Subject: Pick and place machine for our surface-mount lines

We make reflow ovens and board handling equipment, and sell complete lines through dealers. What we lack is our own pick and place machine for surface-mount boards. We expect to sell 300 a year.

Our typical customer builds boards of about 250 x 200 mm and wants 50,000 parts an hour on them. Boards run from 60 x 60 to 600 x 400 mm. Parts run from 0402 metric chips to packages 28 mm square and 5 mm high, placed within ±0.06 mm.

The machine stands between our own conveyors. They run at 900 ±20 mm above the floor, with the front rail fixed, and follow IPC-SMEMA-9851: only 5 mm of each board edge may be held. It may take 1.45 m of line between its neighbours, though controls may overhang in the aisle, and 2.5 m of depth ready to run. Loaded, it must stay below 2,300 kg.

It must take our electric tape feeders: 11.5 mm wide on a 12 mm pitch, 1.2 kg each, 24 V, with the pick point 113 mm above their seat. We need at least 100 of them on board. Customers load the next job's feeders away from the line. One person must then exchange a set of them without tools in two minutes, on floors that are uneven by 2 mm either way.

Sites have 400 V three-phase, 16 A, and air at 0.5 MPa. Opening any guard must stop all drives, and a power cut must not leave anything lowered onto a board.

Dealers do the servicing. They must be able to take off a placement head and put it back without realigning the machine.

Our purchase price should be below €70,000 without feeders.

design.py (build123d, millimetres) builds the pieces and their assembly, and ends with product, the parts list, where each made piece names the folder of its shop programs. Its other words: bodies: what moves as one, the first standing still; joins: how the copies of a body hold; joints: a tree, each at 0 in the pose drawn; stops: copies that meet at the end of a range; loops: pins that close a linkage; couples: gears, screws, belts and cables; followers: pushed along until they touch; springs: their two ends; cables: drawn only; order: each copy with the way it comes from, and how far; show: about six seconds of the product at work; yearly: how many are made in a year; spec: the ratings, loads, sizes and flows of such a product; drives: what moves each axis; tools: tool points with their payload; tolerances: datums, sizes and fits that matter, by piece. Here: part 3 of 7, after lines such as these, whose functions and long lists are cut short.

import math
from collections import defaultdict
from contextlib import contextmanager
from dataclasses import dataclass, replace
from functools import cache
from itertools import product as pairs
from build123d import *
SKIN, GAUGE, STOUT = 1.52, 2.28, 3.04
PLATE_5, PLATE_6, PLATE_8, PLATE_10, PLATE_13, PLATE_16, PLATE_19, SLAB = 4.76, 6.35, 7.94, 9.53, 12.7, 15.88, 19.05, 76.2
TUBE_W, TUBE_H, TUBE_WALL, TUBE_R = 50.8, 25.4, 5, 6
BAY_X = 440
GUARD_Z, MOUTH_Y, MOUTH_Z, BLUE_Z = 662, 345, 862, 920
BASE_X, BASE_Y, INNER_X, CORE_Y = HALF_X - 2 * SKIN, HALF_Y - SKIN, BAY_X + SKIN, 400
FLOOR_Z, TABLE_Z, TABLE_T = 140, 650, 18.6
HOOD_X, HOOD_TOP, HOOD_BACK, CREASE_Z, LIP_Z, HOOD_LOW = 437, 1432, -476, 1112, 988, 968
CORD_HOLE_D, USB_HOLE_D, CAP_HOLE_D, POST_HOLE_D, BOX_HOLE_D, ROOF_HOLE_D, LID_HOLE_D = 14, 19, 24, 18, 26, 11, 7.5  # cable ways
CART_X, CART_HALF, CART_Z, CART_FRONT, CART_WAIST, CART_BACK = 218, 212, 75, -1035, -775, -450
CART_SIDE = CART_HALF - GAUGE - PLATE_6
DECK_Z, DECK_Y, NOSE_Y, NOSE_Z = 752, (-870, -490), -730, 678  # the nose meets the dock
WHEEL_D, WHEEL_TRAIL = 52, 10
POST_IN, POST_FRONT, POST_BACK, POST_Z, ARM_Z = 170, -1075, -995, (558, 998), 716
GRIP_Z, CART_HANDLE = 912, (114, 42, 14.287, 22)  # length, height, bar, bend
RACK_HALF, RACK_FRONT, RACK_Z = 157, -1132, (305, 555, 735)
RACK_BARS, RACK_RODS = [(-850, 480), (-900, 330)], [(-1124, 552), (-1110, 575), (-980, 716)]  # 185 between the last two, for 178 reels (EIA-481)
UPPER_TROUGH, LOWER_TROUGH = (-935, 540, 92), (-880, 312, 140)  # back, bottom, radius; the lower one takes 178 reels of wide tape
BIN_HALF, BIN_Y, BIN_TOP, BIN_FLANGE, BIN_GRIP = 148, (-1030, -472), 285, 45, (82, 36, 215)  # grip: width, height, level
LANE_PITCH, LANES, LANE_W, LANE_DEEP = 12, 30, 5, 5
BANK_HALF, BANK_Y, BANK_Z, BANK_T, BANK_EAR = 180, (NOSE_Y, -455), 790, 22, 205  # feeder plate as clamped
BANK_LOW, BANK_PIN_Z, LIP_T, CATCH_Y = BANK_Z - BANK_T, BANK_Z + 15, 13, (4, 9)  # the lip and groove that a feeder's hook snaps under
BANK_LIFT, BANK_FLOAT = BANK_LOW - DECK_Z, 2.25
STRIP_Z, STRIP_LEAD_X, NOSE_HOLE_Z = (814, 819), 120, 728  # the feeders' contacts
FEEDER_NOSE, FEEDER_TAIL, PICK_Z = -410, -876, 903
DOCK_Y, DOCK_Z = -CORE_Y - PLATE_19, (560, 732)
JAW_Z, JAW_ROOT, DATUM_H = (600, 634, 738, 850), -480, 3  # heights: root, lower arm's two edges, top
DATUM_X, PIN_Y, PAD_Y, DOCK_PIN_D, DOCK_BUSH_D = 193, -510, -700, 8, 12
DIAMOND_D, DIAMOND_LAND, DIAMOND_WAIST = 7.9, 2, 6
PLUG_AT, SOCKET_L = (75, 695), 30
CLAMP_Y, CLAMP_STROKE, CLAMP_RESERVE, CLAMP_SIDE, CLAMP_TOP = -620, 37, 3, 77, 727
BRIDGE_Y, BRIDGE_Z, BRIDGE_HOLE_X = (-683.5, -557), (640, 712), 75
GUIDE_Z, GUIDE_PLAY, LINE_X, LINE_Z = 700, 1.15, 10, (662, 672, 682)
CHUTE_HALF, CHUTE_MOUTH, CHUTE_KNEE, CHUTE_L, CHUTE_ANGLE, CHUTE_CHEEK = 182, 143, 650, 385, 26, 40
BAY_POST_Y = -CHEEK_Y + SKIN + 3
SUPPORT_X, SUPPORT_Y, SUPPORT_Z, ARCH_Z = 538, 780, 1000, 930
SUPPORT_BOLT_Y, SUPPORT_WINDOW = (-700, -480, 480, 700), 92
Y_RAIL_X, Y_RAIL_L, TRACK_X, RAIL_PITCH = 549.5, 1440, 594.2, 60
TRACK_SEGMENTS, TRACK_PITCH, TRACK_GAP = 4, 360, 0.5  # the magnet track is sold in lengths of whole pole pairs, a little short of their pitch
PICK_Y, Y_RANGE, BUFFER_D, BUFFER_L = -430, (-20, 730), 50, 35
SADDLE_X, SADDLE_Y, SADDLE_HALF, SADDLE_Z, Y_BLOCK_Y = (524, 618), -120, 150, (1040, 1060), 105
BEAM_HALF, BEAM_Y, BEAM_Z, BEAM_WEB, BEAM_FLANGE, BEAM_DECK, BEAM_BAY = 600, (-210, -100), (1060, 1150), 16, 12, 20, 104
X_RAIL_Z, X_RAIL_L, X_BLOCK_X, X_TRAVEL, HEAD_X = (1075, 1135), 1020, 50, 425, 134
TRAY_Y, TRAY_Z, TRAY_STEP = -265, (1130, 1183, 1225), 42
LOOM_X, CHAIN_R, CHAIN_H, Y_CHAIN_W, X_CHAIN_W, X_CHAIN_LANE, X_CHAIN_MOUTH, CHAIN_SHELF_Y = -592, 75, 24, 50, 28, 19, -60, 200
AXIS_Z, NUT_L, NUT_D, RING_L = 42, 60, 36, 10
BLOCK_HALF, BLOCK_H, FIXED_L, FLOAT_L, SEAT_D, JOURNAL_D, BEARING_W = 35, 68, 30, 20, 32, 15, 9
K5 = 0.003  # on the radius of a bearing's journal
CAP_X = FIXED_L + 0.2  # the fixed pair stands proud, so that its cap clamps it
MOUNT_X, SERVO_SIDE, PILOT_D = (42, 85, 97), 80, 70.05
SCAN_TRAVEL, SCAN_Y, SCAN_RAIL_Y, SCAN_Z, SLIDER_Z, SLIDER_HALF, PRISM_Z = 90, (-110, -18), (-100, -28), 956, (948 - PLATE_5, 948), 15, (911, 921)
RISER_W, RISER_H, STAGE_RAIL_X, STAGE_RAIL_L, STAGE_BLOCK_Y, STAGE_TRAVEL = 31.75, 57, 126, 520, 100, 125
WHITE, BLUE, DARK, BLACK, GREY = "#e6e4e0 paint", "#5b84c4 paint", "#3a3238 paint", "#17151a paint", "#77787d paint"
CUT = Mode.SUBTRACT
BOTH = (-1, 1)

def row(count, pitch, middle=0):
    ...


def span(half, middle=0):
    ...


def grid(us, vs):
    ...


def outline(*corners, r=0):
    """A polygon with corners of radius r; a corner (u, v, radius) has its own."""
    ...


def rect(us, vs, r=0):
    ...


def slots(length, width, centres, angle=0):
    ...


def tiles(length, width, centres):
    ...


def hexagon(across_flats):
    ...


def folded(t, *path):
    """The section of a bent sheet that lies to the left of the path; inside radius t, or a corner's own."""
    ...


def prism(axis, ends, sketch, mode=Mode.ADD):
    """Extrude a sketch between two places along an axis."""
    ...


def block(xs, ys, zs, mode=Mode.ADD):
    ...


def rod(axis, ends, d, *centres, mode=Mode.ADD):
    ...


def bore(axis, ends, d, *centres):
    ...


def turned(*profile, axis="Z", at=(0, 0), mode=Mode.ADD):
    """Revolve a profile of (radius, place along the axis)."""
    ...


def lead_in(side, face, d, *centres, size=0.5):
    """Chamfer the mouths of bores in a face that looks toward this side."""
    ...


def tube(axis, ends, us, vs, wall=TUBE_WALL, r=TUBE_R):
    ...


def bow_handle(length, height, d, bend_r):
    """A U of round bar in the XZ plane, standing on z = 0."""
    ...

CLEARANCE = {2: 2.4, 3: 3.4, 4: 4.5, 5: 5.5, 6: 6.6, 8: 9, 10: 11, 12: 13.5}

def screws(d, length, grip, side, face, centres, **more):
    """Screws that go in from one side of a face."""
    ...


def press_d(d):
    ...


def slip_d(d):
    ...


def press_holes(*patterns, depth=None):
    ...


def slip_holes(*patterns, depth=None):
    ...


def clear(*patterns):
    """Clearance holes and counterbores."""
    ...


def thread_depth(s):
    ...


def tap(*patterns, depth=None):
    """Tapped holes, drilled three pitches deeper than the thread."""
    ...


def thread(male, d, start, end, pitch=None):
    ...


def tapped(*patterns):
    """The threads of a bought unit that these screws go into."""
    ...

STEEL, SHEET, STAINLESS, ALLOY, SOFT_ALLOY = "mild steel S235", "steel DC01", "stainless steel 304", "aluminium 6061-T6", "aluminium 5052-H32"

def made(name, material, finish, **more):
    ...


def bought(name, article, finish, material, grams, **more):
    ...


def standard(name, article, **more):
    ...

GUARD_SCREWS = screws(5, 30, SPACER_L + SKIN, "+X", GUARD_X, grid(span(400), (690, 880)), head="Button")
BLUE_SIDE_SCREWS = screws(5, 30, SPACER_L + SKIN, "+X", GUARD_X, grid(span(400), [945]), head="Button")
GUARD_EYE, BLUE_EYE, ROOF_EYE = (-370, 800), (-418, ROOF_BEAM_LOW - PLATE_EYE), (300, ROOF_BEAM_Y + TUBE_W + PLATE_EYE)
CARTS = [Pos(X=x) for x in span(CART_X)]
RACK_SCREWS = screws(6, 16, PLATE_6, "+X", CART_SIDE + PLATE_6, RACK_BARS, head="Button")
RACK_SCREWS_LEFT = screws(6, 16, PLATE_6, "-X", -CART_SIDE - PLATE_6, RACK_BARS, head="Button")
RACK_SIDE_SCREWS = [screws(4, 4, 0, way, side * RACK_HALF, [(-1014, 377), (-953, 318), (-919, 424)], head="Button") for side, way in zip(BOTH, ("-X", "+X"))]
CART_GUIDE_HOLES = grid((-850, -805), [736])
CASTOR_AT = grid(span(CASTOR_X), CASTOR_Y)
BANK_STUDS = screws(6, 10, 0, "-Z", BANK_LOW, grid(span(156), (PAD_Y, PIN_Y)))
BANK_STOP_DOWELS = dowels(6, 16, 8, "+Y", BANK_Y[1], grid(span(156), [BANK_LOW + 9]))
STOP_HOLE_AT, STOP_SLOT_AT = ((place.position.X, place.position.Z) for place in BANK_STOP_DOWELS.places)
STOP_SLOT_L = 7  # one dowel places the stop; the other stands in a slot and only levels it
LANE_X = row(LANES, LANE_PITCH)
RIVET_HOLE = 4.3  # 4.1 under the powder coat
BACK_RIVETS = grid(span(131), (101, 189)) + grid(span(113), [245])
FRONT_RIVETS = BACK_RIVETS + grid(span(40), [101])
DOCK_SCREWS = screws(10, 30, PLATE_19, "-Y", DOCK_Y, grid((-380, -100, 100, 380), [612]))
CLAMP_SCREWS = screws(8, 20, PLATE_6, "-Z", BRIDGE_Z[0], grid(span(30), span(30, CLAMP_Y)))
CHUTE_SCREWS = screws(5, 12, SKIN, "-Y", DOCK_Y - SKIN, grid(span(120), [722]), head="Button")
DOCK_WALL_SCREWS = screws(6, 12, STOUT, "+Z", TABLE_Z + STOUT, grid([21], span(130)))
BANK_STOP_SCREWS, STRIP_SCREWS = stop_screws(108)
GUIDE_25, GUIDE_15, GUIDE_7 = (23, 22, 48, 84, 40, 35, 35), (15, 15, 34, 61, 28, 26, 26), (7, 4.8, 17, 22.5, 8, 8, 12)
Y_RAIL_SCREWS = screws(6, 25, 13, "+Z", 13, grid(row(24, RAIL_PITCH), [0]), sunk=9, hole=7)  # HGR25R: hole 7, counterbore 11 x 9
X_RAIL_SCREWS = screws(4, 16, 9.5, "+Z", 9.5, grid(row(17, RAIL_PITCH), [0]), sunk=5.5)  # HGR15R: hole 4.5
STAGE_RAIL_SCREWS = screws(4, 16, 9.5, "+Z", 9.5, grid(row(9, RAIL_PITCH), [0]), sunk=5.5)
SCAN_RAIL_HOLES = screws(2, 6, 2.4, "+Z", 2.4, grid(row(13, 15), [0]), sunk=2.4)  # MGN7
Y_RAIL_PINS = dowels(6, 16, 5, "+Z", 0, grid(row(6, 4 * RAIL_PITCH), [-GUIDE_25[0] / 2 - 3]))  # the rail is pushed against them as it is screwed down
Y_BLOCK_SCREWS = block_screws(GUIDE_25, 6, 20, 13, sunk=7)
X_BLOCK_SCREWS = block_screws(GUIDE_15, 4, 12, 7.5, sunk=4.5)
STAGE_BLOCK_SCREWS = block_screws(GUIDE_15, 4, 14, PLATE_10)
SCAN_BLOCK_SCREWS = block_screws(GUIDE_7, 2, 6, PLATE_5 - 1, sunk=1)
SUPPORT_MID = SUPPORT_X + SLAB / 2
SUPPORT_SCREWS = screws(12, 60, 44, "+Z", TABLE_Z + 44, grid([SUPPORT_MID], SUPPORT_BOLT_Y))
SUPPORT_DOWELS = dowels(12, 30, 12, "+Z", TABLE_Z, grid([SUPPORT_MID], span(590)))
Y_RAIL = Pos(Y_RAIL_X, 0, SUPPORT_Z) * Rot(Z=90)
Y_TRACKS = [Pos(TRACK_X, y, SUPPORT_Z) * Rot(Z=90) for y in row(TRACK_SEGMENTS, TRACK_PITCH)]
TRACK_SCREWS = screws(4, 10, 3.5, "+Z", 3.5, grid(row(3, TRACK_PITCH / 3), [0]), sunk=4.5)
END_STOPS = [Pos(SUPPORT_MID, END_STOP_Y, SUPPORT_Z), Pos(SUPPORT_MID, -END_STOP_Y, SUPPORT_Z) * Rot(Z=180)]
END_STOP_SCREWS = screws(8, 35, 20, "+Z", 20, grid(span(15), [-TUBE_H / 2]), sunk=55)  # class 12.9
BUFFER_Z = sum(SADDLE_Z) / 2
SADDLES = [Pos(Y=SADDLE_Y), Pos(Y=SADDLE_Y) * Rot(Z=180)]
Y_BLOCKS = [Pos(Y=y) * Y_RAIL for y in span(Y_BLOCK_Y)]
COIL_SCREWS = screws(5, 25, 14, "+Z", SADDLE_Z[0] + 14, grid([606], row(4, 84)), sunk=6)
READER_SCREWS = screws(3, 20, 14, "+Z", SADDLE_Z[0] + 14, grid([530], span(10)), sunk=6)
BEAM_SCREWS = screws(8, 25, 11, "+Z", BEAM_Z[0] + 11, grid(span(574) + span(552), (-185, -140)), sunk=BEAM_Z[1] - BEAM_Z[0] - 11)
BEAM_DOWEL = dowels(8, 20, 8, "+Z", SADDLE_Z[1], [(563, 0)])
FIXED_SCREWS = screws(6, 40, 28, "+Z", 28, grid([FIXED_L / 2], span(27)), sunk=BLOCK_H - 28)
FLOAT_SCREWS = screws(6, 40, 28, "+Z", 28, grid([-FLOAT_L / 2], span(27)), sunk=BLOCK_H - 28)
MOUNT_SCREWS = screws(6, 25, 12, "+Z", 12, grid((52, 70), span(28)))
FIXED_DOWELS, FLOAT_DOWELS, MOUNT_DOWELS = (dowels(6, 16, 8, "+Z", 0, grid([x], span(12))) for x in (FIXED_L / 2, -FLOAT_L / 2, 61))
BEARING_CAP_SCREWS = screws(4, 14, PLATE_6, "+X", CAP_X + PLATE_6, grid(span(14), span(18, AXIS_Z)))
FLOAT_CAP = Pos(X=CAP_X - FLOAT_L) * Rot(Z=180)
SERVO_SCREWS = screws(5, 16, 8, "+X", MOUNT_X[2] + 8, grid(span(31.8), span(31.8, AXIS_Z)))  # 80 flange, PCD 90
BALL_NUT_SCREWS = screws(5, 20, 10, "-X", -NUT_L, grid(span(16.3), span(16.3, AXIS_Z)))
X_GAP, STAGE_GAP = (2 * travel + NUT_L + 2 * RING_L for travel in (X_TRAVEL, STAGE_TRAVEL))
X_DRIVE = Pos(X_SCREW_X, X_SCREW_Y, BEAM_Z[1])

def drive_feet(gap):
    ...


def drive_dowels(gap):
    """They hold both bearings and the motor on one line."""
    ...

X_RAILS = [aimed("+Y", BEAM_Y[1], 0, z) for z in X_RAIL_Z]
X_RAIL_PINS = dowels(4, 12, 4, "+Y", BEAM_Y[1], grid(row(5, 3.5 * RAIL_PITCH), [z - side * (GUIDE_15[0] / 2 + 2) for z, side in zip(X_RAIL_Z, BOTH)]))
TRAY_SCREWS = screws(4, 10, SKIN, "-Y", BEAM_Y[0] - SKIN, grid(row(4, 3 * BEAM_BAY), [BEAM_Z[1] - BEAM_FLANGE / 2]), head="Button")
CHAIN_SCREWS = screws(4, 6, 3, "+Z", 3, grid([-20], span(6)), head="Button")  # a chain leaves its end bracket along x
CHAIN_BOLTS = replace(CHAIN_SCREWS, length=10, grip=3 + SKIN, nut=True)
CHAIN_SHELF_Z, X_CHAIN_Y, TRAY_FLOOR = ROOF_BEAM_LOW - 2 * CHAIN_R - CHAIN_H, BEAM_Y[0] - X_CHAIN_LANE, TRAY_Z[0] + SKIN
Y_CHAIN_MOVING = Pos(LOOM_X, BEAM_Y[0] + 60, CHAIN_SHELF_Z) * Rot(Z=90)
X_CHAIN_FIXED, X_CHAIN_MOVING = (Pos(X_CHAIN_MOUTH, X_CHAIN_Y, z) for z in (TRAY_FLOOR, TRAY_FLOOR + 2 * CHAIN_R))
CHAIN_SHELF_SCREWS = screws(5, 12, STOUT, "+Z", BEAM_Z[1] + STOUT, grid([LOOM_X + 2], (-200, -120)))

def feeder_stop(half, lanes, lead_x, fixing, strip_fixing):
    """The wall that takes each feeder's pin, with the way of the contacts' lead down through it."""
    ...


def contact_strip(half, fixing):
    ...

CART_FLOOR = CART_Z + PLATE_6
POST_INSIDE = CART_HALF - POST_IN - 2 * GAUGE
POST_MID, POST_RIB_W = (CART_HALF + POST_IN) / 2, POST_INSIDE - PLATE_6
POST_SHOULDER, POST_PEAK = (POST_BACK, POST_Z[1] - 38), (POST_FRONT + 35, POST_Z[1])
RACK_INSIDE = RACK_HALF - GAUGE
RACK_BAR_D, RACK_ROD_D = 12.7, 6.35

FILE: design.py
@made("Cart base", STEEL, WHITE)
def make_cart_base():
    half = [(CART_HALF, CART_FRONT), (CART_HALF, CART_WAIST), (200, CART_WAIST + 30), (200, CART_BACK)]
    with BuildPart() as part:
        prism("Z", (CART_Z, CART_FLOOR), outline(*half, *[(-x, y) for x, y in half[::-1]], r=4))
        bore("Z", (CART_Z, CART_FLOOR), CLEARANCE[10], *CASTOR_AT)
    return part.part


@made("Cart rib", STEEL, WHITE)
def make_cart_rib():
    with BuildPart() as part:
        prism("X", span(PLATE_6 / 2), outline((CART_FRONT + 6, CART_Z), (CART_FRONT + 6, CART_Z - 36, 3), (CART_FRONT + 110, CART_Z - 18), (-560, CART_Z - 18, 3), (-560, CART_Z)))
    return part.part


@made("Cart side", STEEL, WHITE)
def make_cart_side():
    xs, front, back, nose = (0, PLATE_6), CART_FRONT + 4, CART_WAIST - 5, DECK_Y[1]
    shape = outline((front, CART_FLOOR), (back, CART_FLOOR), (back, 540, 40), (nose, 680, 8), (nose, DECK_Z, 3), (DECK_Y[0], DECK_Z, 14), (DECK_Y[0], 510, 40), (front, 150, 20))
    with BuildPart() as part:
        prism("X", xs, shape)
        bore("X", xs, CLEARANCE[6], *RACK_BARS)
        bore("X", xs, 5, *CART_GUIDE_HOLES)  # M5
    return part.part


@made("Cart deck", STEEL, GREY)
def make_cart_deck():
    with BuildPart() as part:
        prism("X", span(CART_SIDE), folded(PLATE_6, (DECK_Y[1], DECK_Z), (DECK_Y[0], DECK_Z, 8), (DECK_Y[0], ARM_Z + 1)))
        bore("Z", (DECK_Z - PLATE_6, DECK_Z), 8 + 2 * BANK_FLOAT, *[(place.position.X, place.position.Y) for place in BANK_STUDS.places])
        bore("Z", (DECK_Z - PLATE_6, DECK_Z), 30, (0, CLAMP_Y))  # for the clamp's rod
    return part.part


@made("Cart nose", STEEL, WHITE)
def make_cart_nose():
    ys = (NOSE_Y - PLATE_10, NOSE_Y)
    with BuildPart() as part:
        prism("Y", ys, rect(span(CART_SIDE), (NOSE_Z, DECK_Z - PLATE_6)))
        bore("Y", ys, 12.5, PLUG_AT)
        bore("Y", ys, ROOF_HOLE_D, (STRIP_LEAD_X, NOSE_HOLE_Z))
    return part.part


@made("Bin seat", STEEL, WHITE)
def make_bin_seat():
    half, back = BIN_HALF + 2 * STOUT, BIN_Y[1] + STOUT
    mouth = [(half + 6, back - 100), (half, back - 75)]
    with BuildPart() as part:
        prism("Z", (CART_FLOOR, CART_FLOOR + 12), folded(STOUT, *mouth, (half, back), (-half, back), *[(-x, y) for x, y in mouth[::-1]]))
    return part.part


@made("Post cheek", SHEET, WHITE)
def make_post_cheek():
    tail, r = DECK_Y[0] + 35, 2 * GAUGE
    shape = outline((POST_FRONT, POST_Z[0], r), (tail, POST_Z[0], r), (tail, ARM_Z, r), (POST_BACK, ARM_Z, GAUGE), POST_SHOULDER, (*POST_PEAK, r), (POST_FRONT, POST_Z[1], r))
    with BuildPart() as part:
        prism("X", span(GAUGE / 2), shape)
    return part.part


@made("Post face", SHEET, WHITE)
def make_post_face():
    with BuildPart() as part:
        prism("X", span(POST_INSIDE / 2), folded(GAUGE, POST_SHOULDER, POST_PEAK, (POST_FRONT, POST_Z[1]), (POST_FRONT, POST_Z[0]), (DECK_Y[0] - 2, POST_Z[0])))
    return part.part


@made("Post back", SHEET, WHITE)
def make_post_back():
    with BuildPart() as part:
        prism("X", span(POST_INSIDE / 2), folded(GAUGE, (DECK_Y[0] - 2, ARM_Z), (POST_BACK, ARM_Z), (POST_BACK, POST_SHOULDER[1] - 2)))
    return part.part


@made("Post rib", STEEL, WHITE)
def make_post_rib():
    with BuildPart() as part:
        prism("Y", span(PLATE_6 / 2, DECK_Y[0] + 25), rect(span(POST_RIB_W / 2), (POST_Z[0] + 4, ARM_Z - 4)))
    return part.part


@made("Cart handle", STEEL, WHITE)
def make_cart_handle():
    with BuildPart() as part:
        bow_handle(*CART_HANDLE)
    return part.part


@made("Cart guide", STEEL, "zinc steel")
def make_cart_guide():
    with BuildPart() as part:
        prism("X", span(STOUT / 2), outline((-865, 724), (-790, 724), (-790, 840), (POST_BACK + 4, 840), (POST_BACK + 4, 812), (-865, 790), r=5))
        bore("X", span(STOUT / 2), CLEARANCE[5], *CART_GUIDE_HOLES)
    return part.part


CASTOR, STEM_L = "swivel castor 52 mm with brake, stem M10 x 18", 18


@bought("Castor fork", CASTOR, "zinc steel", "steel", 190, threads=[thread(True, 10, (0, 0, CART_Z), (0, 0, CART_Z + STEM_L))])
def make_castor_fork():
    axle, crown = (-WHEEL_TRAIL, WHEEL_D / 2), WHEEL_D + 4
    with BuildPart() as part:
        prism("X", span(15), outline((-20, crown + 3), (-WHEEL_TRAIL - 11, axle[1] - 9, 8), (-WHEEL_TRAIL + 11, axle[1] - 9, 8), (22, crown + 3)))
        block(span(12), span(40), (0, crown), CUT)
        turned((0, crown + 3), (22, crown + 3), (22, CART_Z - 7), (0, CART_Z - 7))
        prism("Z", (CART_Z - 7, CART_Z), hexagon(19))
        rod("Z", (CART_Z, CART_Z + STEM_L), 10)
        rod("X", span(19), 8, axle)
        prism("X", (19, 22), outline((-38, 42), (-WHEEL_TRAIL, 18), (18, 42), (-WHEEL_TRAIL, 33)))  # brake pedal
        block((22, 34), (8, 18), (39, 42))
    return part.part


@bought("Castor wheel", CASTOR, "#5a5558 plastic", "TPU", 70)
def make_castor_wheel():
    with BuildPart() as part:
        turned((4.05, -11.5), (12, -11.5), (14, -8), (18, -8), (19, -11), (WHEEL_D / 2, -11, 5), (WHEEL_D / 2, 11, 5), (19, 11), (18, 8), (14, 8), (12, 11.5), (4.05, 11.5), axis="X")
    return part.part


@made("Rack side", STAINLESS, "#8d8488 metal")
def make_rack_side():
    xs, (low, brow, top) = span(GAUGE / 2), RACK_Z
    with BuildPart() as part:
        prism("X", xs, outline((RACK_FRONT, low), (-882, low), (-832, 440), (-832, 500), (-880, 560), (-880, top), (-1035, top), (RACK_FRONT, brow), r=8))
        prism("X", xs, outline((-1112, 345), (-1005, 400), (-1072, 515), (-1112, 515), r=12), CUT)
        prism("X", xs, outline((-1045, 520), (-985, 415), (-925, 520), r=12), CUT)
        bore("X", xs, RACK_BAR_D + 0.3, *RACK_BARS)
        bore("X", xs, RACK_ROD_D + 0.3, *RACK_RODS)
        tap(RACK_SIDE_SCREWS[1].at(Pos(X=GAUGE / 2 - RACK_HALF)))
    return part.part


@made("Rack bar", STAINLESS, "stainless steel")
def make_rack_bar():
    with BuildPart() as part:
        rod("X", span(CART_SIDE), RACK_BAR_D)
        tap(*[s.at(Pos(0, -RACK_BARS[0][0], -RACK_BARS[0][1])) for s in (RACK_SCREWS, RACK_SCREWS_LEFT)])
    return part.part

@made("Rack rod", STAINLESS, "stainless steel")
def make_rack_rod():
    with BuildPart() as part:
        rod("X", span(RACK_HALF + 2), RACK_ROD_D)
    return part.part


@made("Upper trough", STAINLESS, "#4c4448 metal")
def make_upper_trough():
    back, bottom, r = UPPER_TROUGH
    with BuildPart() as part:
        prism("X", span(RACK_INSIDE), folded(SKIN, (RACK_FRONT + 3, bottom), (back, bottom, r), (back, RACK_Z[2] - 5)))
    return part.part


@made("Lower trough", STAINLESS, "#4c4448 metal")
def make_lower_trough():
    back, bottom, r = LOWER_TROUGH
    with BuildPart() as part:
        prism("X", span(RACK_INSIDE), folded(SKIN, (RACK_FRONT + 2, bottom + 22), (RACK_FRONT + 2, bottom), (back, bottom, r), (back, 520)))
    return part.part


@made("Reel divider", STAINLESS, "#6f666b metal")
def make_reel_divider():
    back, bottom, r = UPPER_TROUGH
    xs, back, bottom, front, top = span(SKIN / 2), back - SKIN, bottom + SKIN, RACK_FRONT + 14, RACK_Z[2] - 5
    with BuildPart() as part:
        prism("X", xs, outline((front, bottom), (back, bottom, r), (back, top, 3), (-1035, top, 8), (front, 574, 8)))
        bore("X", xs, RACK_ROD_D + 0.3, *RACK_RODS[1:])
    return part.part


@made("Large divider", STAINLESS, "#6f666b metal")
def make_large_divider():
    back, bottom, r = LOWER_TROUGH
    back, bottom, front = back - SKIN, bottom + SKIN, RACK_FRONT + 7
    with BuildPart() as part:
        prism("X", span(SKIN / 2), outline((front, bottom), (back, bottom, r), (back, 515, 5), (-945, 515, 15), (front, 364, 8)))
    return part.part


def grip_section(grown=0):
    width, height, z = BIN_GRIP
    return rect(span(width / 2 + grown), span(height / 2 + grown, z), 4 + grown)


@bought("Bin grip", "recessed snap-in handle 92 x 46", "black plastic", "ABS", 15)
def make_bin_grip():
    face, (width, _, z) = BIN_Y[0], BIN_GRIP
    with BuildPart() as part:
        prism("Y", (face - 2, face), grip_section(5))
        prism("Y", (face, face + 16), grip_section(-0.1))
        prism("Y", (face - 2, face + 14.5), grip_section(-1.6), CUT)
        for side in BOTH:  # barbs
            prism("Z", span(6, z), outline((side * (width / 2 - 0.5), face + SKIN), (side * (width / 2 + 0.5), face + SKIN), (side * (width / 2 - 0.5), face + 6)))
    return part.part


@made("Bin front", SOFT_ALLOY, BLACK)
def make_bin_front():
    ys = (BIN_Y[0], BIN_Y[0] + SKIN)
    with BuildPart() as part:
        prism("Y", ys, rect(span(BIN_HALF), (CART_FLOOR + 1, BIN_TOP), 3))
        prism("Y", ys, grip_section(), CUT)
        bore("Y", ys, RIVET_HOLE, *FRONT_RIVETS)
    return part.part


@made("Bin floor", SOFT_ALLOY, BLACK)
def make_bin_floor():
    front, back = BIN_Y[0] + SKIN, BIN_Y[1]
    with BuildPart() as part:
        prism("X", span(BIN_HALF), folded(SKIN, (front, CART_FLOOR + 30), (front, CART_FLOOR), (back, CART_FLOOR), (back, BIN_TOP)))
        for side in BOTH:
            block((side * (BIN_HALF - BIN_FLANGE - 2), side * BIN_HALF), (front, front + 5), (CART_FLOOR, BIN_TOP), CUT)
        bore("Y", (front, front + SKIN), RIVET_HOLE, *FRONT_RIVETS[-2:])
        bore("Y", (back - SKIN, back), RIVET_HOLE, *BACK_RIVETS)
    return part.part


@made("Bin side", SOFT_ALLOY, BLACK)
def make_bin_side():
    half = (BIN_Y[1] - BIN_Y[0]) / 2 - SKIN
    with BuildPart() as part:
        prism("Z", (CART_FLOOR + 2 * SKIN, BIN_TOP), folded(SKIN, (BIN_HALF - BIN_FLANGE, -half), (BIN_HALF, -half), (BIN_HALF, half), (BIN_HALF - BIN_FLANGE, half)))
        bore("Y", span(half), RIVET_HOLE, *BACK_RIVETS)
    return part.part


@standard("Bin rivet", f"RIVET 4x{2 * SKIN}", finish="aluminium")
def make_bin_rivet():
    low = -2 * SKIN
    with BuildPart() as part:
        turned((0, 2.4), (2.4, 1.6), (3.5, 0), (2, 0), (2, low), (3.5, low), (2.4, low - 1.6), (0, low - 2.4))
    return part.part


@made("Feeder plate", ALLOY, "black anodised aluminium")
def make_feeder_plate():  # lies loose on the deck until the dock's clamp lifts it
    (rear, front), zs, lip = BANK_Y, (BANK_LOW, BANK_Z), BANK_Z - LIP_T
    half = [(BANK_EAR, rear), (BANK_EAR, DECK_Y[1], 3), (BANK_HALF, DECK_Y[1], 6), (BANK_HALF, front)]
    with BuildPart() as part:
        prism("Z", zs, outline(*half, *[(-corner[0], *corner[1:]) for corner in half[::-1]]))
        prism("Y", BANK_Y, tiles(LANE_W, LANE_DEEP, grid(LANE_X, [BANK_Z - LANE_DEEP / 2])), CUT)
        block(span(BANK_EAR), (rear, rear + CATCH_Y[1] + 3), (BANK_LOW, lip), CUT)
        block(span(BANK_EAR), (rear + CATCH_Y[0], rear + CATCH_Y[1]), (lip, lip + 1), CUT)
        bore("Z", zs, press_d(DOCK_BUSH_D), *grid(span(DATUM_X), [PIN_Y]))
        press_holes(BANK_STOP_DOWELS)
        tap(BANK_STUDS, BANK_STOP_SCREWS)
    return part.part


@bought("Bank bush", "hardened drill bush DIN 179 8 x 12 x 12", "steel", "steel", 6)
def make_bank_bush():
    inner, outer = DOCK_PIN_D / 2 + 0.005, DOCK_BUSH_D / 2
    with BuildPart() as part:
        turned((inner + 0.6, 0), (outer, 0), (outer, -11.5), (outer - 0.3, -12), (inner, -12), (inner, -0.6))
    return part.part


@bought("Bank stud", "flanged shoulder screw 8 x 30, M6, head 24", "blackened steel", "steel", 32, threads=[thread(True, 6, (0, 0, 0), (0, 0, -BANK_STUDS.length))])
def make_bank_stud():  # keeps the feeder plate on the cart, and lets it float
    with BuildPart() as part:
        turned((0, -BANK_STUDS.length), (3, -BANK_STUDS.length), (3, 0), (4, 0), (4, 30), (12, 30), (12, 35), (0, 35))
        prism("Z", (32, 35), hexagon(4), CUT)
    return part.part


@made("Feeder stop", ALLOY, "black anodised aluminium")
def make_feeder_stop():
    with BuildPart() as part:
        feeder_stop(BANK_HALF, LANE_X, STRIP_LEAD_X, BANK_STOP_SCREWS, STRIP_SCREWS)
        ys, d = (BANK_Y[1], BANK_Y[1] + PLATE_10), slip_d(BANK_STOP_DOWELS.d)
        bore("Y", ys, d, STOP_HOLE_AT)
        prism("Y", ys, slots(STOP_SLOT_L, d, [STOP_SLOT_AT]), CUT)
    return part.part


@bought("Feeder contacts", "contact strip for 30 tape feeders, 24 V 4 A, serial link and a safety loop through every lane", "black plastic", "PBT", 60)
def make_feeder_contacts():
    return contact_strip(BANK_HALF - 3, STRIP_SCREWS)


FEEDER, WIDE_FEEDER = "electric tape feeder 8 mm, 24 V, with clamp lever", "electric tape feeder 24 mm, 24 V, with clamp lever"
FEEDER_BROW = [(FEEDER_TAIL + 52, 922), (FEEDER_TAIL, 900), (FEEDER_TAIL, 848)]
FEEDER_HUMP = [(-700, 948), (-745, 948), (-765, 922)]


def lane_fitting(width, *over):
    """A body over the corners given, with its tongue, its pin, and the sprung hook that catches under the plate's lip."""
    (rear, front), lip, tail, (near, far) = BANK_Y, BANK_Z - LIP_T, over[-1][0], CATCH_Y
    hook = [(tail, lip - 2), (rear + far + 1.5, lip - 2), (rear + far + 1.5, lip - 0.7), (rear + far - 2, lip + 0.8), (rear + near, lip + 0.8), (rear + near, lip),
            (rear - 28, lip), (rear - 28, lip + 1.5), (rear - 0.5, lip + 1.5), (rear - 0.5, BANK_Z)]
    prism("X", span(width / 2), outline((front, BANK_Z), (front, STRIP_Z[1] + 1), *over, *hook))
    block(span(LANE_W / 2 - 0.02), BANK_Y, (BANK_Z - LANE_DEEP + 0.5, BANK_Z))  # tongue
    turned((0, front), (2, front), (2, front + 7), (1.3, front + 9), (0, front + 9), axis="Y", at=(0, BANK_PIN_Z))


def feeder(width):
    with BuildPart() as part:
        lane_fitting(width, (FEEDER_NOSE, 835), (FEEDER_NOSE, PICK_Z), (-620, PICK_Z), *FEEDER_HUMP, *FEEDER_BROW, (-810, 835))
        block(span(3), span(3, PICK_Y), (PICK_Z - 4, PICK_Z), CUT)  # pick window, over the tape's pocket
    return part.part


def feeder_grip():
    with BuildPart() as part:
        prism("X", span(3), outline(*FEEDER_BROW, *[(y - 2, z + 2) for y, z in FEEDER_BROW[::-1]]))
    return part.part


@bought("Feeder", FEEDER, BLACK, "aluminium", 1150)
def make_feeder():
    return feeder(LANE_PITCH - 0.5)


@bought("Feeder grip", FEEDER, "#dedcdc plastic", "ABS", 5)
def make_feeder_grip():
    return feeder_grip()


@bought("Wide feeder", WIDE_FEEDER, BLACK, "aluminium", 2000)
def make_wide_feeder():
    return feeder(3 * LANE_PITCH - 0.5)


@bought("Wide feeder grip", WIDE_FEEDER, "#dedcdc plastic", "ABS", 5)
def make_wide_feeder_grip():
    return feeder_grip()


@bought("Dummy feeder", "dummy feeder 8 mm, with a bridge for the safety loop", "#17151a plastic", "ABS", 150)
def make_dummy_feeder():  # every empty lane is shut with one, or the drives stay off
    with BuildPart() as part:
        lane_fitting(LANE_PITCH - 0.5, (-620, STRIP_Z[1] + 1), *FEEDER_HUMP)
    return part.part


# ---------------------------------------------------------------- docks

HOOD_BUMPER_AT, HOOD_SWITCH_AT = (-12, HOOD_LOW + 7), (10, HOOD_LOW + 7)
JAW_UNDER, CART_REACH, DOCK_WALL_HALF = BANK_Z + DATUM_H, CART_SIDE + PLATE_6 + GUIDE_PLAY, 167
GUIDE_ZS, PIN_SHANK_D, JAMB_W = (GUIDE_Z - PLATE_8, GUIDE_Z), 10, INNER_X - CART_X - BANK_HALF - 3
ON_CHUTE = Pos(0, DOCK_Y, CHUTE_KNEE) * Rot(X=90 - CHUTE_ANGLE)  # y runs up the slope, z toward the cart


@made("Dock beam", STEEL, DARK)
def make_dock_beam():
    with BuildPart() as part:
        prism("Y", (DOCK_Y, -CORE_Y), rect(span(BAY_X - 5), DOCK_Z, 5))
        clear(DOCK_SCREWS)
        tap(CHUTE_SCREWS.at(*CARTS), depth=PLATE_19)
        bore("Y", (DOCK_Y, -CORE_Y), 7, *grid(span(LINE_X), LINE_Z))  # for each cart's lead and two air lines
    return part.part


@made("Dock jaw", STEEL, DARK)
def make_dock_jaw():  # the clamp stands on the lower arm, and presses the feeder plate up against the upper one
    (root, low, high, top), tip = JAW_Z, PAD_Y - 20
    shape = outline((DOCK_Y, root), (DOCK_Y, top, 8), (PIN_Y - 50, top), (PAD_Y + 40, JAW_UNDER + 25), (tip, JAW_UNDER + 25, 4), (tip, JAW_UNDER, 4), (JAW_ROOT, JAW_UNDER, 6),
                    (JAW_ROOT, high, 6), (NOSE_Y, high, 4), (NOSE_Y, low, 8), (JAW_ROOT, low), (DOCK_Y - 20, root))
    with BuildPart() as part:
        prism("X", span(PLATE_16 / 2), shape)
        bore("Z", (JAW_UNDER, top), press_d(PIN_SHANK_D), (0, PIN_Y))
        bore("Z", (JAW_UNDER, top), 8, (0, PAD_Y))  # M8
    return part.part


@made("Clamp bridge", STEEL, DARK)
def make_clamp_bridge():
    (front, back), (low, high) = BRIDGE_Y, BRIDGE_Z
    with BuildPart() as part:
        prism("X", span(DATUM_X - PLATE_16 / 2), folded(PLATE_6, (front, high), (front, low, 9), (back, low, 9), (back, high)))
        bore("Y", (front, front + PLATE_6), 12.5, PLUG_AT)
        bore("Z", (low, low + PLATE_6), 34, *grid(span(BRIDGE_HOLE_X), [CLAMP_Y]))  # cable ways
        clear(CLAMP_SCREWS)
    return part.part


@made("Centre wall", STEEL, DARK)
def make_centre_wall():
    post = BAY_POST_Y + TUBE_H
    with BuildPart() as part:
        prism("X", span(PLATE_5 / 2), outline((DOCK_Y, 640), (DOCK_Y, PICK_Z - 8, 10), (-600, PICK_Z - 8, 10), (-660, 955, 10), (post, 955), (post, GUIDE_Z),
                                              (JAW_ROOT, GUIDE_Z)))
    return part.part


@made("Centre guide", STEEL, DARK)
def make_centre_guide():  # with a side guide it brings a cart within reach of the dock pins
    tip, wide = BAY_POST_Y + TUBE_H, CART_X - CART_REACH
    half = [(PLATE_5 / 2, tip), (wide, tip + 40), (wide, JAW_ROOT)]
    with BuildPart() as part:
        prism("Z", GUIDE_ZS, outline(*half, *[(-x, y) for x, y in half[::-1]]))
    return part.part


@made("Side guide", STEEL, DARK)
def make_side_guide():
    half = [(0, DOCK_WALL_HALF), (-4, DOCK_WALL_HALF), (CART_X + CART_REACH - INNER_X, DOCK_WALL_HALF - 60)]
    with BuildPart() as part:
        prism("Z", GUIDE_ZS, outline(*half, *[(x, -y) for x, y in half[::-1]]))
    return part.part


@made("Bay jamb", SHEET, DARK)
def make_bay_jamb():  # shuts the gap beside the outermost feeder
    with BuildPart() as part:
        prism("Y", span(STOUT / 2), rect((-JAMB_W, 0), (JAW_UNDER + 3, HOOD_LOW - 3)))
    return part.part


@made("Bay post", STEEL, DARK)
def make_bay_post():
    with BuildPart() as part:
        tube("Z", (JAW_UNDER + 3, LIP_Z), span(TUBE_W / 2), (BAY_POST_Y, BAY_POST_Y + TUBE_H))
        bore("Y", (BAY_POST_Y, BAY_POST_Y + TUBE_H), 12, HOOD_SWITCH_AT)  # M12 x 1
        bore("Y", (BAY_POST_Y, BAY_POST_Y + TUBE_WALL), 6, HOOD_BUMPER_AT)  # M6
    return part.part


@made("Dock wall", SHEET, DARK)
def make_dock_wall():
    with BuildPart() as part:
        prism("Y", span(DOCK_WALL_HALF), folded(STOUT, (0, PICK_Z + 2), (0, TABLE_Z), (34, TABLE_Z)))
        clear(DOCK_WALL_SCREWS)
    return part.part


@made("Tape chute", SHEET, DARK)
def make_tape_chute():  # spent tape leaves under the feeders' noses and slides down this into the cart's bin
    foot = (ON_CHUTE * Pos(Y=-CHUTE_L)).position
    with BuildPart() as part:
        prism("X", span(CHUTE_HALF), folded(SKIN, (foot.Y, foot.Z), (DOCK_Y, CHUTE_KNEE), (DOCK_Y, 770), (FEEDER_NOSE + 1, 808)))
        for side in BOTH:
            extrude(ON_CHUTE * outline((side * CHUTE_HALF, -10), (side * CHUTE_HALF, -CHUTE_L), (side * CHUTE_MOUTH, -CHUTE_L)), amount=2 * SKIN, both=True, mode=CUT)
        clear(CHUTE_SCREWS)
    return part.part


@made("Chute cheek", SHEET, DARK)
def make_chute_cheek():
    with BuildPart() as part:
        prism("X", span(SKIN / 2), outline((5, 0), (CHUTE_L - 15, 0), (CHUTE_L - 50, CHUTE_CHEEK, 5), (5, CHUTE_CHEEK, 5)))
    return part.part


def locating_pin(d):
    r, shank = d / 2 - 0.01, PIN_SHANK_D / 2
    turned((0, -20), (shank - 0.5, -20), (shank, -19), (shank, 0), (7.5, 0), (7.5, DATUM_H), (r, DATUM_H), (r, DATUM_H + 4), (0.75, DATUM_H + 11), (0, DATUM_H + 11))


@bought("Dock pin", "hardened locating pin 8 g6 with shoulder and taper nose, shank 10 m6", "steel", "steel", 20)
def make_dock_pin():
    with BuildPart() as part:
        locating_pin(DOCK_PIN_D)
    return part.part


@bought("Diamond pin", f"hardened diamond locating pin {DIAMOND_D} g6, lands {DIAMOND_LAND} wide, with shoulder and taper nose, shank 10 m6", "steel", "steel", 19)
def make_diamond_pin():
    r = DIAMOND_D / 2
    relief = [(DIAMOND_LAND / 2, -r), (DIAMOND_D, -r), (DIAMOND_D, r), (DIAMOND_LAND / 2, r), (DIAMOND_WAIST / 2, 0)]
    with BuildPart() as part:
        locating_pin(DIAMOND_D)
        for side in BOTH:  # relieved along the line to the round pin
            prism("Z", (DATUM_H, DATUM_H + 11), outline(*[(side * x, side * y) for x, y in relief]), CUT)
    return part.part


@bought("Rest pad", "hardened rest pad 13 x 3, stud M8", "steel", "steel", 8, threads=[thread(True, 8, (0, 0, 0), (0, 0, -12))])
def make_rest_pad():  # shimmed level with the pins' shoulders
    with BuildPart() as part:
        prism("Z", (0, DATUM_H), hexagon(13))
        rod("Z", (-12, 0), 8)
    return part.part


@bought("Dock socket", "floating blind-mate socket M12 x 1, 8 poles, 24 V 4 A", "nickel", "brass", 45, threads=[thread(True, 12, (0, 0, 0), (0, 0, -PLATE_19), 1)])
def make_dock_socket():
    with BuildPart() as part:
        turned((0, -PLATE_19), (6, -PLATE_19), (6, 0), (9, 0), (9, SOCKET_L), (7, SOCKET_L), (5.5, SOCKET_L - 2), (5.5, SOCKET_L - 12), (0, SOCKET_L - 12))
    return part.part


@bought("Cart plug", "blind-mate plug M12 x 1, 8 poles, 24 V 4 A", "nickel", "brass", 25, threads=[thread(True, 12, (0, 0, 0), (0, 0, -PLATE_19), 1)])
def make_cart_plug():
    gap = BRIDGE_Y[0] - SOCKET_L - NOSE_Y
    with BuildPart() as part:
        turned((0, -PLATE_19), (6, -PLATE_19), (6, 0), (9, 0), (9, gap - 2), (5, gap - 2), (5, gap + 9), (4, gap + 10), (0, gap + 10))
    return part.part


def air_cylinder_room(at, piston_z, stroke, bore_d, rod_d, top):
    """The chamber under a piston that stands at its upper end, and the rod's guide."""
    turned((0, piston_z - 6 - stroke), (bore_d / 2, piston_z - 6 - stroke), (bore_d / 2, piston_z), (rod_d / 2 + 0.05, piston_z), (rod_d / 2 + 0.05, top), (0, top), at=at, mode=CUT)


def air_cylinder_rod(at, piston_z, bore_d, rod_d, tip):
    r = rod_d / 2
    turned((0, piston_z - 6), (bore_d / 2 - 0.05, piston_z - 6), (bore_d / 2 - 0.05, piston_z), (r, piston_z), (r, tip - 1), (r - 1, tip), (0, tip), at=at)


CLAMP = "compact air cylinder 63 x 40, double-acting"  # 1400 N lift the loaded plate, 420 N, and hold it on its four datums
CLAMP_PISTON_Z = CLAMP_TOP - 20


@bought("Clamp cylinder", CLAMP, "aluminium", "aluminium", 750, threads=tapped(CLAMP_SCREWS))
def make_clamp_cylinder():
    with BuildPart() as part:
        prism("Z", (BRIDGE_Z[0] + PLATE_6, CLAMP_TOP), rect(span(CLAMP_SIDE / 2), span(CLAMP_SIDE / 2, CLAMP_Y), 5))
        air_cylinder_room((0, CLAMP_Y), CLAMP_PISTON_Z + CLAMP_RESERVE, CLAMP_STROKE + CLAMP_RESERVE, 63, 20, CLAMP_TOP)
        tap(CLAMP_SCREWS)
    return part.part


@bought("Clamp pin", CLAMP, "chrome", "steel", 290)
def make_clamp_pin():
    with BuildPart() as part:
        air_cylinder_rod((0, CLAMP_Y), CLAMP_PISTON_Z, 63, 20, BANK_LOW)
    return part.part


# ---------------------------------------------------------------- profile rails


def rail_section(guide, play=0):
    """A rail's section with its two ball grooves."""
    w, h = guide[0] / 2 + play, guide[1] + play
    half = [(w, 0), (w, 0.45 * h - play), (0.8 * w, 0.55 * h), (0.8 * w, 0.65 * h), (w, 0.75 * h + play), (w, h)]
    return outline(*half, *[(-y, z) for y, z in half[::-1]])


def guide_rail(guide, length, fixing):
    with BuildPart() as part:
        prism("X", span(length / 2), rail_section(guide))
        clear(fixing)
    return part.part


def guide_block(guide, fixing):
    _, _, width, length, height, _, _ = guide
    wiper = length / 7
    with BuildPart() as part:
        block(span(length / 2), span(width / 2 - 0.5), (0.16 * height, height - 0.5))
        block(span(length / 2 - wiper), span(width / 2), (0.16 * height, height))
        prism("X", span(length / 2), rail_section(guide, 0.05), CUT)
        for place in fixing.places:
            bore("Z", (height - thread_depth(fixing), height), fixing.d, (place.position.X, place.position.Y))
    return part.part


Y_GUIDE, X_GUIDE, STAGE_GUIDE, SCAN_GUIDE = "linear guide HGH25CA", "linear guide HGH15CA", "linear guide HGH15CA, short rail", "linear guide MGN7C"


@bought("Y rail", Y_GUIDE, "steel", "steel", 4620)
def make_y_rail():
    return guide_rail(GUIDE_25, Y_RAIL_L, Y_RAIL_SCREWS)


@bought("Y block", Y_GUIDE, "steel", "steel", 510, threads=tapped(Y_BLOCK_SCREWS))
def make_y_block():
    return guide_block(GUIDE_25, Y_BLOCK_SCREWS)


@bought("X rail", X_GUIDE, "steel", "steel", 1480)
def make_x_rail():
    return guide_rail(GUIDE_15, X_RAIL_L, X_RAIL_SCREWS)


@bought("X block", X_GUIDE, "steel", "steel", 180, threads=tapped(X_BLOCK_SCREWS))
def make_x_block():
    return guide_block(GUIDE_15, X_BLOCK_SCREWS)


@bought("Stage rail", STAGE_GUIDE, "steel", "steel", 750)
def make_stage_rail():
    return guide_rail(GUIDE_15, STAGE_RAIL_L, STAGE_RAIL_SCREWS)


@bought("Stage block", STAGE_GUIDE, "steel", "steel", 180, threads=tapped(STAGE_BLOCK_SCREWS))
def make_stage_block():
    return guide_block(GUIDE_15, STAGE_BLOCK_SCREWS)


@bought("Scan rail", SCAN_GUIDE, "steel", "stainless steel", 45)
def make_scan_rail():
    return guide_rail(GUIDE_7, 2 * SCAN_TRAVEL + 24, SCAN_RAIL_HOLES)


@bought("Scan block", SCAN_GUIDE, "steel", "stainless steel", 10, threads=tapped(SCAN_BLOCK_SCREWS))
def make_scan_block():
    return guide_block(GUIDE_7, SCAN_BLOCK_SCREWS)


# ---------------------------------------------------------------- Y axes

Y_MOTOR = "iron-core linear motor 200 V, 300 N rated, 900 N peak"
Y_SCALE = "absolute magnetic linear encoder 1 micron, 5 V"
TRACK_H, SCALE_Z, SCALE_T = 8, (983, 995), 0.8


@made("Y support", STEEL, GREY)
def make_y_support():
    shape = outline((-SUPPORT_Y, TABLE_Z), (-MOUTH_Y, TABLE_Z), (-MOUTH_Y, ARCH_Z, 25), (MOUTH_Y, ARCH_Z, 25), (MOUTH_Y, TABLE_Z), (SUPPORT_Y, TABLE_Z),
                    (SUPPORT_Y, SUPPORT_Z), (-SUPPORT_Y, SUPPORT_Z))
    seat = TABLE_Z + SUPPORT_SCREWS.grip
    with BuildPart() as part:
        prism("X", (SUPPORT_X, SUPPORT_X + SLAB), shape)
        for y in SUPPORT_BOLT_Y:  # a window for each screw's head, and the way of its key
            prism("X", (SUPPORT_X, SUPPORT_X + SLAB), rect(span(SUPPORT_WINDOW / 2, y), (seat, seat + SUPPORT_WINDOW), 10), CUT)
            bore("Z", (seat + SUPPORT_WINDOW, SUPPORT_Z), 25, (SUPPORT_MID, y))
        clear(SUPPORT_SCREWS)
        slip_holes(SUPPORT_DOWELS)  # reamed with the table, once the two rails run parallel
        bore("X", (SUPPORT_X, SUPPORT_X + SLAB), 11, GUARD_EYE)  # way of the guard switch's lead
        bore("X", (SUPPORT_X + SLAB - 20, SUPPORT_X + SLAB), 12, GUARD_EYE)  # M12 x 1
        press_holes(Y_RAIL_PINS.at(Y_RAIL))
        tap(Y_RAIL_SCREWS.at(Y_RAIL), TRACK_SCREWS.at(*Y_TRACKS), END_STOP_SCREWS.at(*END_STOPS), GUARD_SCREWS, BLUE_SIDE_SCREWS)
    return part.part


@bought("Magnet track", Y_MOTOR, "nickel", "steel", 875)
def make_magnet_track():  # one segment
    with BuildPart() as part:
        block(span((TRACK_PITCH - TRACK_GAP) / 2), span(20), (0, TRACK_H))
        clear(TRACK_SCREWS)
    return part.part


@bought("Y coil", Y_MOTOR, "black plastic", "steel", 2300, threads=tapped(COIL_SCREWS))
def make_y_coil():
    with BuildPart() as part:
        block(span(20, TRACK_X + 1), span(SADDLE_HALF - 10), (SUPPORT_Z + TRACK_H + 1, SADDLE_Z[0]))
        tap(COIL_SCREWS)
    return part.part


@bought("Scale tape", Y_SCALE, "stainless steel", "stainless steel", 90)
def make_scale_tape():
    with BuildPart() as part:
        block((SUPPORT_X - SCALE_T, SUPPORT_X), span(Y_RAIL_L / 2 - 20), SCALE_Z)
    return part.part


@bought("Read head", Y_SCALE, "black anodised aluminium", "aluminium", 70, threads=tapped(READER_SCREWS))
def make_read_head():
    with BuildPart() as part:
        block((SADDLE_X[0], SUPPORT_X - SCALE_T - 0.7), span(18), (SCALE_Z[0] - 3, SADDLE_Z[0]))
        tap(READER_SCREWS)
    return part.part


BUFFER_STUD = screws(10, 10, 0, "+Y", 0, [(0, 0)])


@made("End stop", STEEL, "blackened steel")
def make_end_stop():
    with BuildPart() as part:
        block(span(TUBE_W / 2), (-TUBE_H, 0), (0, END_STOP_SCREWS.grip + END_STOP_SCREWS.sunk))
        clear(END_STOP_SCREWS)
    return part.part


@bought("Buffer", f"urethane buffer {BUFFER_D} x {BUFFER_L}, 70 Shore A, on a steel plate with M10 stud", "#d9822b plastic", "TPU", 125,
        threads=[thread(True, BUFFER_STUD.d, (0, 0, 0), (0, 0, -BUFFER_STUD.length))])
def make_buffer():
    r, stud, tip = BUFFER_D / 2, BUFFER_STUD.d / 2, -BUFFER_STUD.length
    with BuildPart() as part:
        turned((0, tip), (stud, tip), (stud, 0), (r, 0), (r, BUFFER_L, 2), (0, BUFFER_L))
    return part.part


SADDLE_BUFFERS = BUFFER_STUD.at(Pos(SUPPORT_MID, SADDLE_HALF, BUFFER_Z), Pos(SUPPORT_MID, -SADDLE_HALF, BUFFER_Z) * Rot(Z=180))


@made("Saddle", ALLOY, "aluminium")
def make_saddle():
    with BuildPart() as part:
        block(SADDLE_X, span(SADDLE_HALF), SADDLE_Z)
        clear(Y_BLOCK_SCREWS.at(*Y_BLOCKS), COIL_SCREWS, READER_SCREWS)
        tap(BEAM_SCREWS.at(*[place.inverse() for place in SADDLES]), depth=SADDLE_Z[1] - SADDLE_Z[0])  # for either end of the beam
        tap(SADDLE_BUFFERS)
        press_holes(BEAM_DOWEL, depth=SADDLE_Z[1] - SADDLE_Z[0])
    return part.part


# ---------------------------------------------------------------- beams

BEAM_DRAFT, BEAM_DEEP = 2, BEAM_Y[1] - BEAM_Y[0]


def beam_pockets():
    """Trapezoid pockets between zigzag ribs; the last at each end reaches over the saddle."""
    low, high = BEAM_Z[0] + BEAM_FLANGE, BEAM_Z[1] - BEAM_DECK
    top, foot = 20, 54
    shapes = []
    for k, x in enumerate(row(9, BEAM_BAY)):
        wide, narrow = (low, high) if k % 2 else (high, low)
        shapes.append(outline((x - foot - 14, wide), (x + foot + 14, wide), (x + top, narrow), (x - top, narrow), r=8))
    for side in BOTH:
        start, end = 5 * BEAM_BAY, BEAM_HALF - BEAM_FLANGE
        shapes.append(outline((side * (start - foot - 14), low), (side * end, low), (side * end, high), (side * (start - top), high), r=8))
    return shapes


def beam_casting(stock=0):
    """The beam as cast, with stock on its four long faces."""
    back, front = BEAM_Y
    lean = (BEAM_DEEP + 10) * math.tan(math.radians(BEAM_DRAFT / 2))
    zs = (BEAM_Z[0] - stock, BEAM_Z[1] + stock)
    grown = lean if stock else 0
    with BuildPart() as part:
        loft([Plane.XZ.offset(stock - back) * rect(span(BEAM_HALF), zs), Plane.XZ.offset(-front - stock) * rect(span(BEAM_HALF + lean), (zs[0] - grown, zs[1] + grown))], ruled=True)
        for shape in beam_pockets():
            extrude(Plane.XZ.offset(-back) * shape, amount=-(BEAM_DEEP - BEAM_WEB), taper=BEAM_DRAFT, mode=CUT)
            if stock:
                extrude(Plane.XZ.offset(-back) * shape, amount=stock, taper=-BEAM_DRAFT, mode=CUT)
        fillet(part.edges().filter_by_position(Axis.Y, front - BEAM_WEB - 0.1, front - BEAM_WEB + 0.1), 4)
    return part.part


@made("Beam", "aluminium A356", "aluminium")
def make_beam():
    with BuildPart() as part:
        add(beam_casting())
        clear(BEAM_SCREWS)
        slip_holes(BEAM_DOWEL.at(*SADDLES))  # reamed with the saddles, once the beam is square to the Y rails
        press_holes(X_RAIL_PINS, *[s.at(X_DRIVE) for s in drive_dowels(X_GAP)])
        tap(X_RAIL_SCREWS.at(*X_RAILS), TRAY_SCREWS, CHAIN_SHELF_SCREWS, *[s.at(X_DRIVE) for s in drive_feet(X_GAP)])
    return part.part


@made("Chain tray", SHEET, "#c9cbcc paint")
def make_chain_tray():
    back, (floor, low, high) = BEAM_Y[0], TRAY_Z
    with BuildPart() as part:
        prism("X", span(BEAM_HALF - 90), folded(SKIN, (TRAY_Y, high), (TRAY_Y, floor), (back, floor), (back, BEAM_Z[1] + 3)))
        prism("Y", (TRAY_Y, TRAY_Y + SKIN), rect((TRAY_STEP, BEAM_HALF), (low, high + 10), 3), CUT)
        bore("Y", (TRAY_Y, TRAY_Y + SKIN), 9, *[(place.position.X, place.position.Z) for place in TRAY_SCREWS.places])  # for the key
        clear(TRAY_SCREWS, CHAIN_BOLTS.at(X_CHAIN_FIXED))
    return part.part

@made("Chain shelf", SHEET, "zinc steel")
def make_chain_shelf():  # the lower run of the Y chain lies on it
    (back, front), low, top, (web, edge) = BEAM_Y, BEAM_Z[1], CHAIN_SHELF_Z, span(Y_CHAIN_W / 2 + 2, LOOM_X)
    with BuildPart() as part:
        prism("Y", (back, front), folded(STOUT, (web, low + 20), (web, low), (edge, low)))
        prism("Y", (back, CHAIN_SHELF_Y), folded(STOUT, (edge, top), (web, top), (web, top - 20)))
        prism("X", (web, web + STOUT), outline((back, low + 20), (front, low + 20), (CHAIN_SHELF_Y, top - 20), (back, top - 20)))
        bore("Z", (top - STOUT, top), 11, *[(place.position.X, place.position.Y) for place in CHAIN_SHELF_SCREWS.places])  # for the key
        clear(CHAIN_SHELF_SCREWS)
        tap(CHAIN_SCREWS.at(Y_CHAIN_MOVING))
    return part.part


def chain_bracket(width):
    """Two cheeks for the chain's first link, and behind them the comb that the cables are tied to."""
    with BuildPart() as part:
        block((-60, 0), span(width / 2), (0, CHAIN_SCREWS.grip))
        prism("Z", (0, CHAIN_SCREWS.grip), tiles(12, 3, grid([-54], row(int(width / 9), 9))), CUT)
        for side in BOTH:
            prism("Y", (side * (width / 2 - 3), side * width / 2), outline((-40, 0), (0, 0), (0, CHAIN_H, 8), (-25, CHAIN_H), (-40, 8)))
        clear(CHAIN_SCREWS)
    return part.part


@bought("Y chain end", f"cable chain {CHAIN_H} x {Y_CHAIN_W}, radius {CHAIN_R}, 800 long, end bracket with strain relief", "black plastic", "PA6", 25)
def make_y_chain_end():
    return chain_bracket(Y_CHAIN_W)


@bought("X chain end", f"cable chain {CHAIN_H} x {X_CHAIN_W}, radius {CHAIN_R}, 680 long, end bracket with strain relief", "black plastic", "PA6", 15)
def make_x_chain_end():
    return chain_bracket(X_CHAIN_W)


# ---------------------------------------------------------------- ball screw drives

ON_AXIS = (0, AXIS_Z)
SEAT_X = CAP_X - 2 * BEARING_W
FLOAT_PLAY = 1  # each way, for the screw to grow with heat
FLOAT_SEAT_X = FLOAT_PLAY - FLOAT_L
SCREW_END, MOTOR_SHAFT_END = 62, 66
SERVO_SOCKET = (MOUNT_X[2] + 58, SERVO_SIDE / 2 + 12)  # along and out from the axis
X_BALL_SCREW, STAGE_BALL_SCREW = "ball screw 20 x 40, C5, ends machined", "ball screw 20 x 10, C5, ends machined"


def bearing_block(xs, fixing, pins):
    prism("X", xs, outline((-BLOCK_HALF, 0), (BLOCK_HALF, 0), (BLOCK_HALF, BLOCK_H), (-BLOCK_HALF, BLOCK_H)))
    bore("X", xs, SEAT_D - 4, ON_AXIS)
    clear(fixing)
    slip_holes(pins)


@made("Fixed block", ALLOY, "black anodised aluminium")
def make_fixed_block():
    with BuildPart() as part:
        bearing_block((0, FIXED_L), FIXED_SCREWS, FIXED_DOWELS)
        bore("X", (SEAT_X, FIXED_L), SEAT_D, ON_AXIS)  # H7, two 7002 bearings
        lead_in("+X", FIXED_L, SEAT_D, ON_AXIS)
        tap(BEARING_CAP_SCREWS.at(Pos(X=FIXED_L - CAP_X)))
    return part.part


@made("Floating block", ALLOY, "black anodised aluminium")
def make_floating_block():
    with BuildPart() as part:
        bearing_block((-FLOAT_L, 0), FLOAT_SCREWS, FLOAT_DOWELS)
        bore("X", (-FLOAT_L, FLOAT_SEAT_X + BEARING_W + FLOAT_PLAY), SEAT_D, ON_AXIS)  # H7, 6002 bearing
        lead_in("-X", -FLOAT_L, SEAT_D, ON_AXIS)
        tap(BEARING_CAP_SCREWS.at(FLOAT_CAP))
    return part.part


@made("Bearing cap", STEEL, "blackened steel")
def make_bearing_cap():
    xs = (CAP_X, CAP_X + PLATE_6)
    with BuildPart() as part:
        prism("X", xs, rect(span(21), span(25, AXIS_Z), 4))
        bore("X", xs, SEAT_D - 4, ON_AXIS)
        clear(BEARING_CAP_SCREWS)
    return part.part


@made("Motor mount", ALLOY, "black anodised aluminium")
def make_motor_mount():
    toe, back, face = MOUNT_X
    with BuildPart() as part:
        block((toe, face), span(SERVO_SIDE / 2), (0, MOUNT_SCREWS.grip))
        block((back, face), span(SERVO_SIDE / 2), (0, AXIS_Z + SERVO_SIDE / 2))
        bore("X", (back, face), 40, ON_AXIS)
        bore("X", (face - 3.5, face), PILOT_D, ON_AXIS)  # the servo's pilot
        lead_in("+X", face, PILOT_D, ON_AXIS)
        clear(MOUNT_SCREWS)
        slip_holes(MOUNT_DOWELS, depth=MOUNT_SCREWS.grip)
        tap(SERVO_SCREWS, depth=face - back)
    return part.part


def inner_ring(d, outside, width):
    with BuildPart() as part:
        turned((d / 2, 0), (d / 2 + 0.16 * (outside - d), 0), (d / 2 + 0.16 * (outside - d), width), (d / 2, width))
    return part.part


def outer_ring(d, outside, width):
    """With balls and shields, which lie below the ring's faces."""
    shield, rim, r = d / 2 + 0.16 * (outside - d) + 0.05, outside / 2 - 0.16 * (outside - d), outside / 2
    with BuildPart() as part:
        turned((shield, 0.3), (rim, 0.3), (rim, 0), (r, 0), (r, width), (rim, width), (rim, width - 0.3), (shield, width - 0.3))
    return part.part


ANGULAR_BEARING = "angular contact ball bearing 7002, 15 x 32 x 9"


@bought("Thrust inner ring", ANGULAR_BEARING, "steel", "steel", 10)
def make_thrust_inner_ring():
    return inner_ring(JOURNAL_D, SEAT_D, BEARING_W)


@bought("Thrust outer ring", ANGULAR_BEARING, "steel", "steel", 22)
def make_thrust_outer_ring():
    return outer_ring(JOURNAL_D, SEAT_D, BEARING_W)


@standard("Floating inner ring", "BEARING 6002")
def make_floating_inner_ring():
    return inner_ring(JOURNAL_D, SEAT_D, BEARING_W)


@standard("Floating outer ring", "BEARING 6002")
def make_floating_outer_ring():
    return outer_ring(JOURNAL_D, SEAT_D, BEARING_W)


LOCK_THREAD = [thread(True, JOURNAL_D, (CAP_X - 0.5, 0, AXIS_Z), (FIXED_L + 15, 0, AXIS_Z), 1)]


def ball_screw(gap):
    r, k5, far = JOURNAL_D / 2, JOURNAL_D / 2 + K5, FLOAT_SEAT_X - gap
    with BuildPart() as part:
        turned((0, far - 2), (r - 0.5, far - 2), (k5, far - 1.5), (k5, far + BEARING_W), (10, far + BEARING_W), (10, SEAT_X), (k5, SEAT_X), (k5, CAP_X - 1), (r, CAP_X - 0.5),
               (r, FIXED_L + 15), (6, FIXED_L + 15), (6, SCREW_END - 0.5), (5.5, SCREW_END), (0, SCREW_END), axis="X", at=ON_AXIS)
    return part.part


def ball_nut():
    with BuildPart() as part:
        turned((10.05, -NUT_L), (29, -NUT_L), (29, 10 - NUT_L), (NUT_D / 2 - 0.02, 10 - NUT_L), (NUT_D / 2 - 0.02, -0.5), (NUT_D / 2 - 0.5, 0), (10.05, 0), axis="X", at=ON_AXIS)
        clear(BALL_NUT_SCREWS)
    return part.part


@bought("X ball screw", X_BALL_SCREW, "steel", "steel", 2350, threads=LOCK_THREAD)
def make_x_ball_screw():
    return ball_screw(X_GAP)


@bought("X ball nut", X_BALL_SCREW, "steel", "steel", 420)
def make_x_ball_nut():
    return ball_nut()


@bought("Stage ball screw", STAGE_BALL_SCREW, "steel", "steel", 920, threads=LOCK_THREAD)
def make_stage_ball_screw():
    return ball_screw(STAGE_GAP)


@bought("Stage ball nut", STAGE_BALL_SCREW, "steel", "steel", 420)
def make_stage_ball_nut():
    return ball_nut()
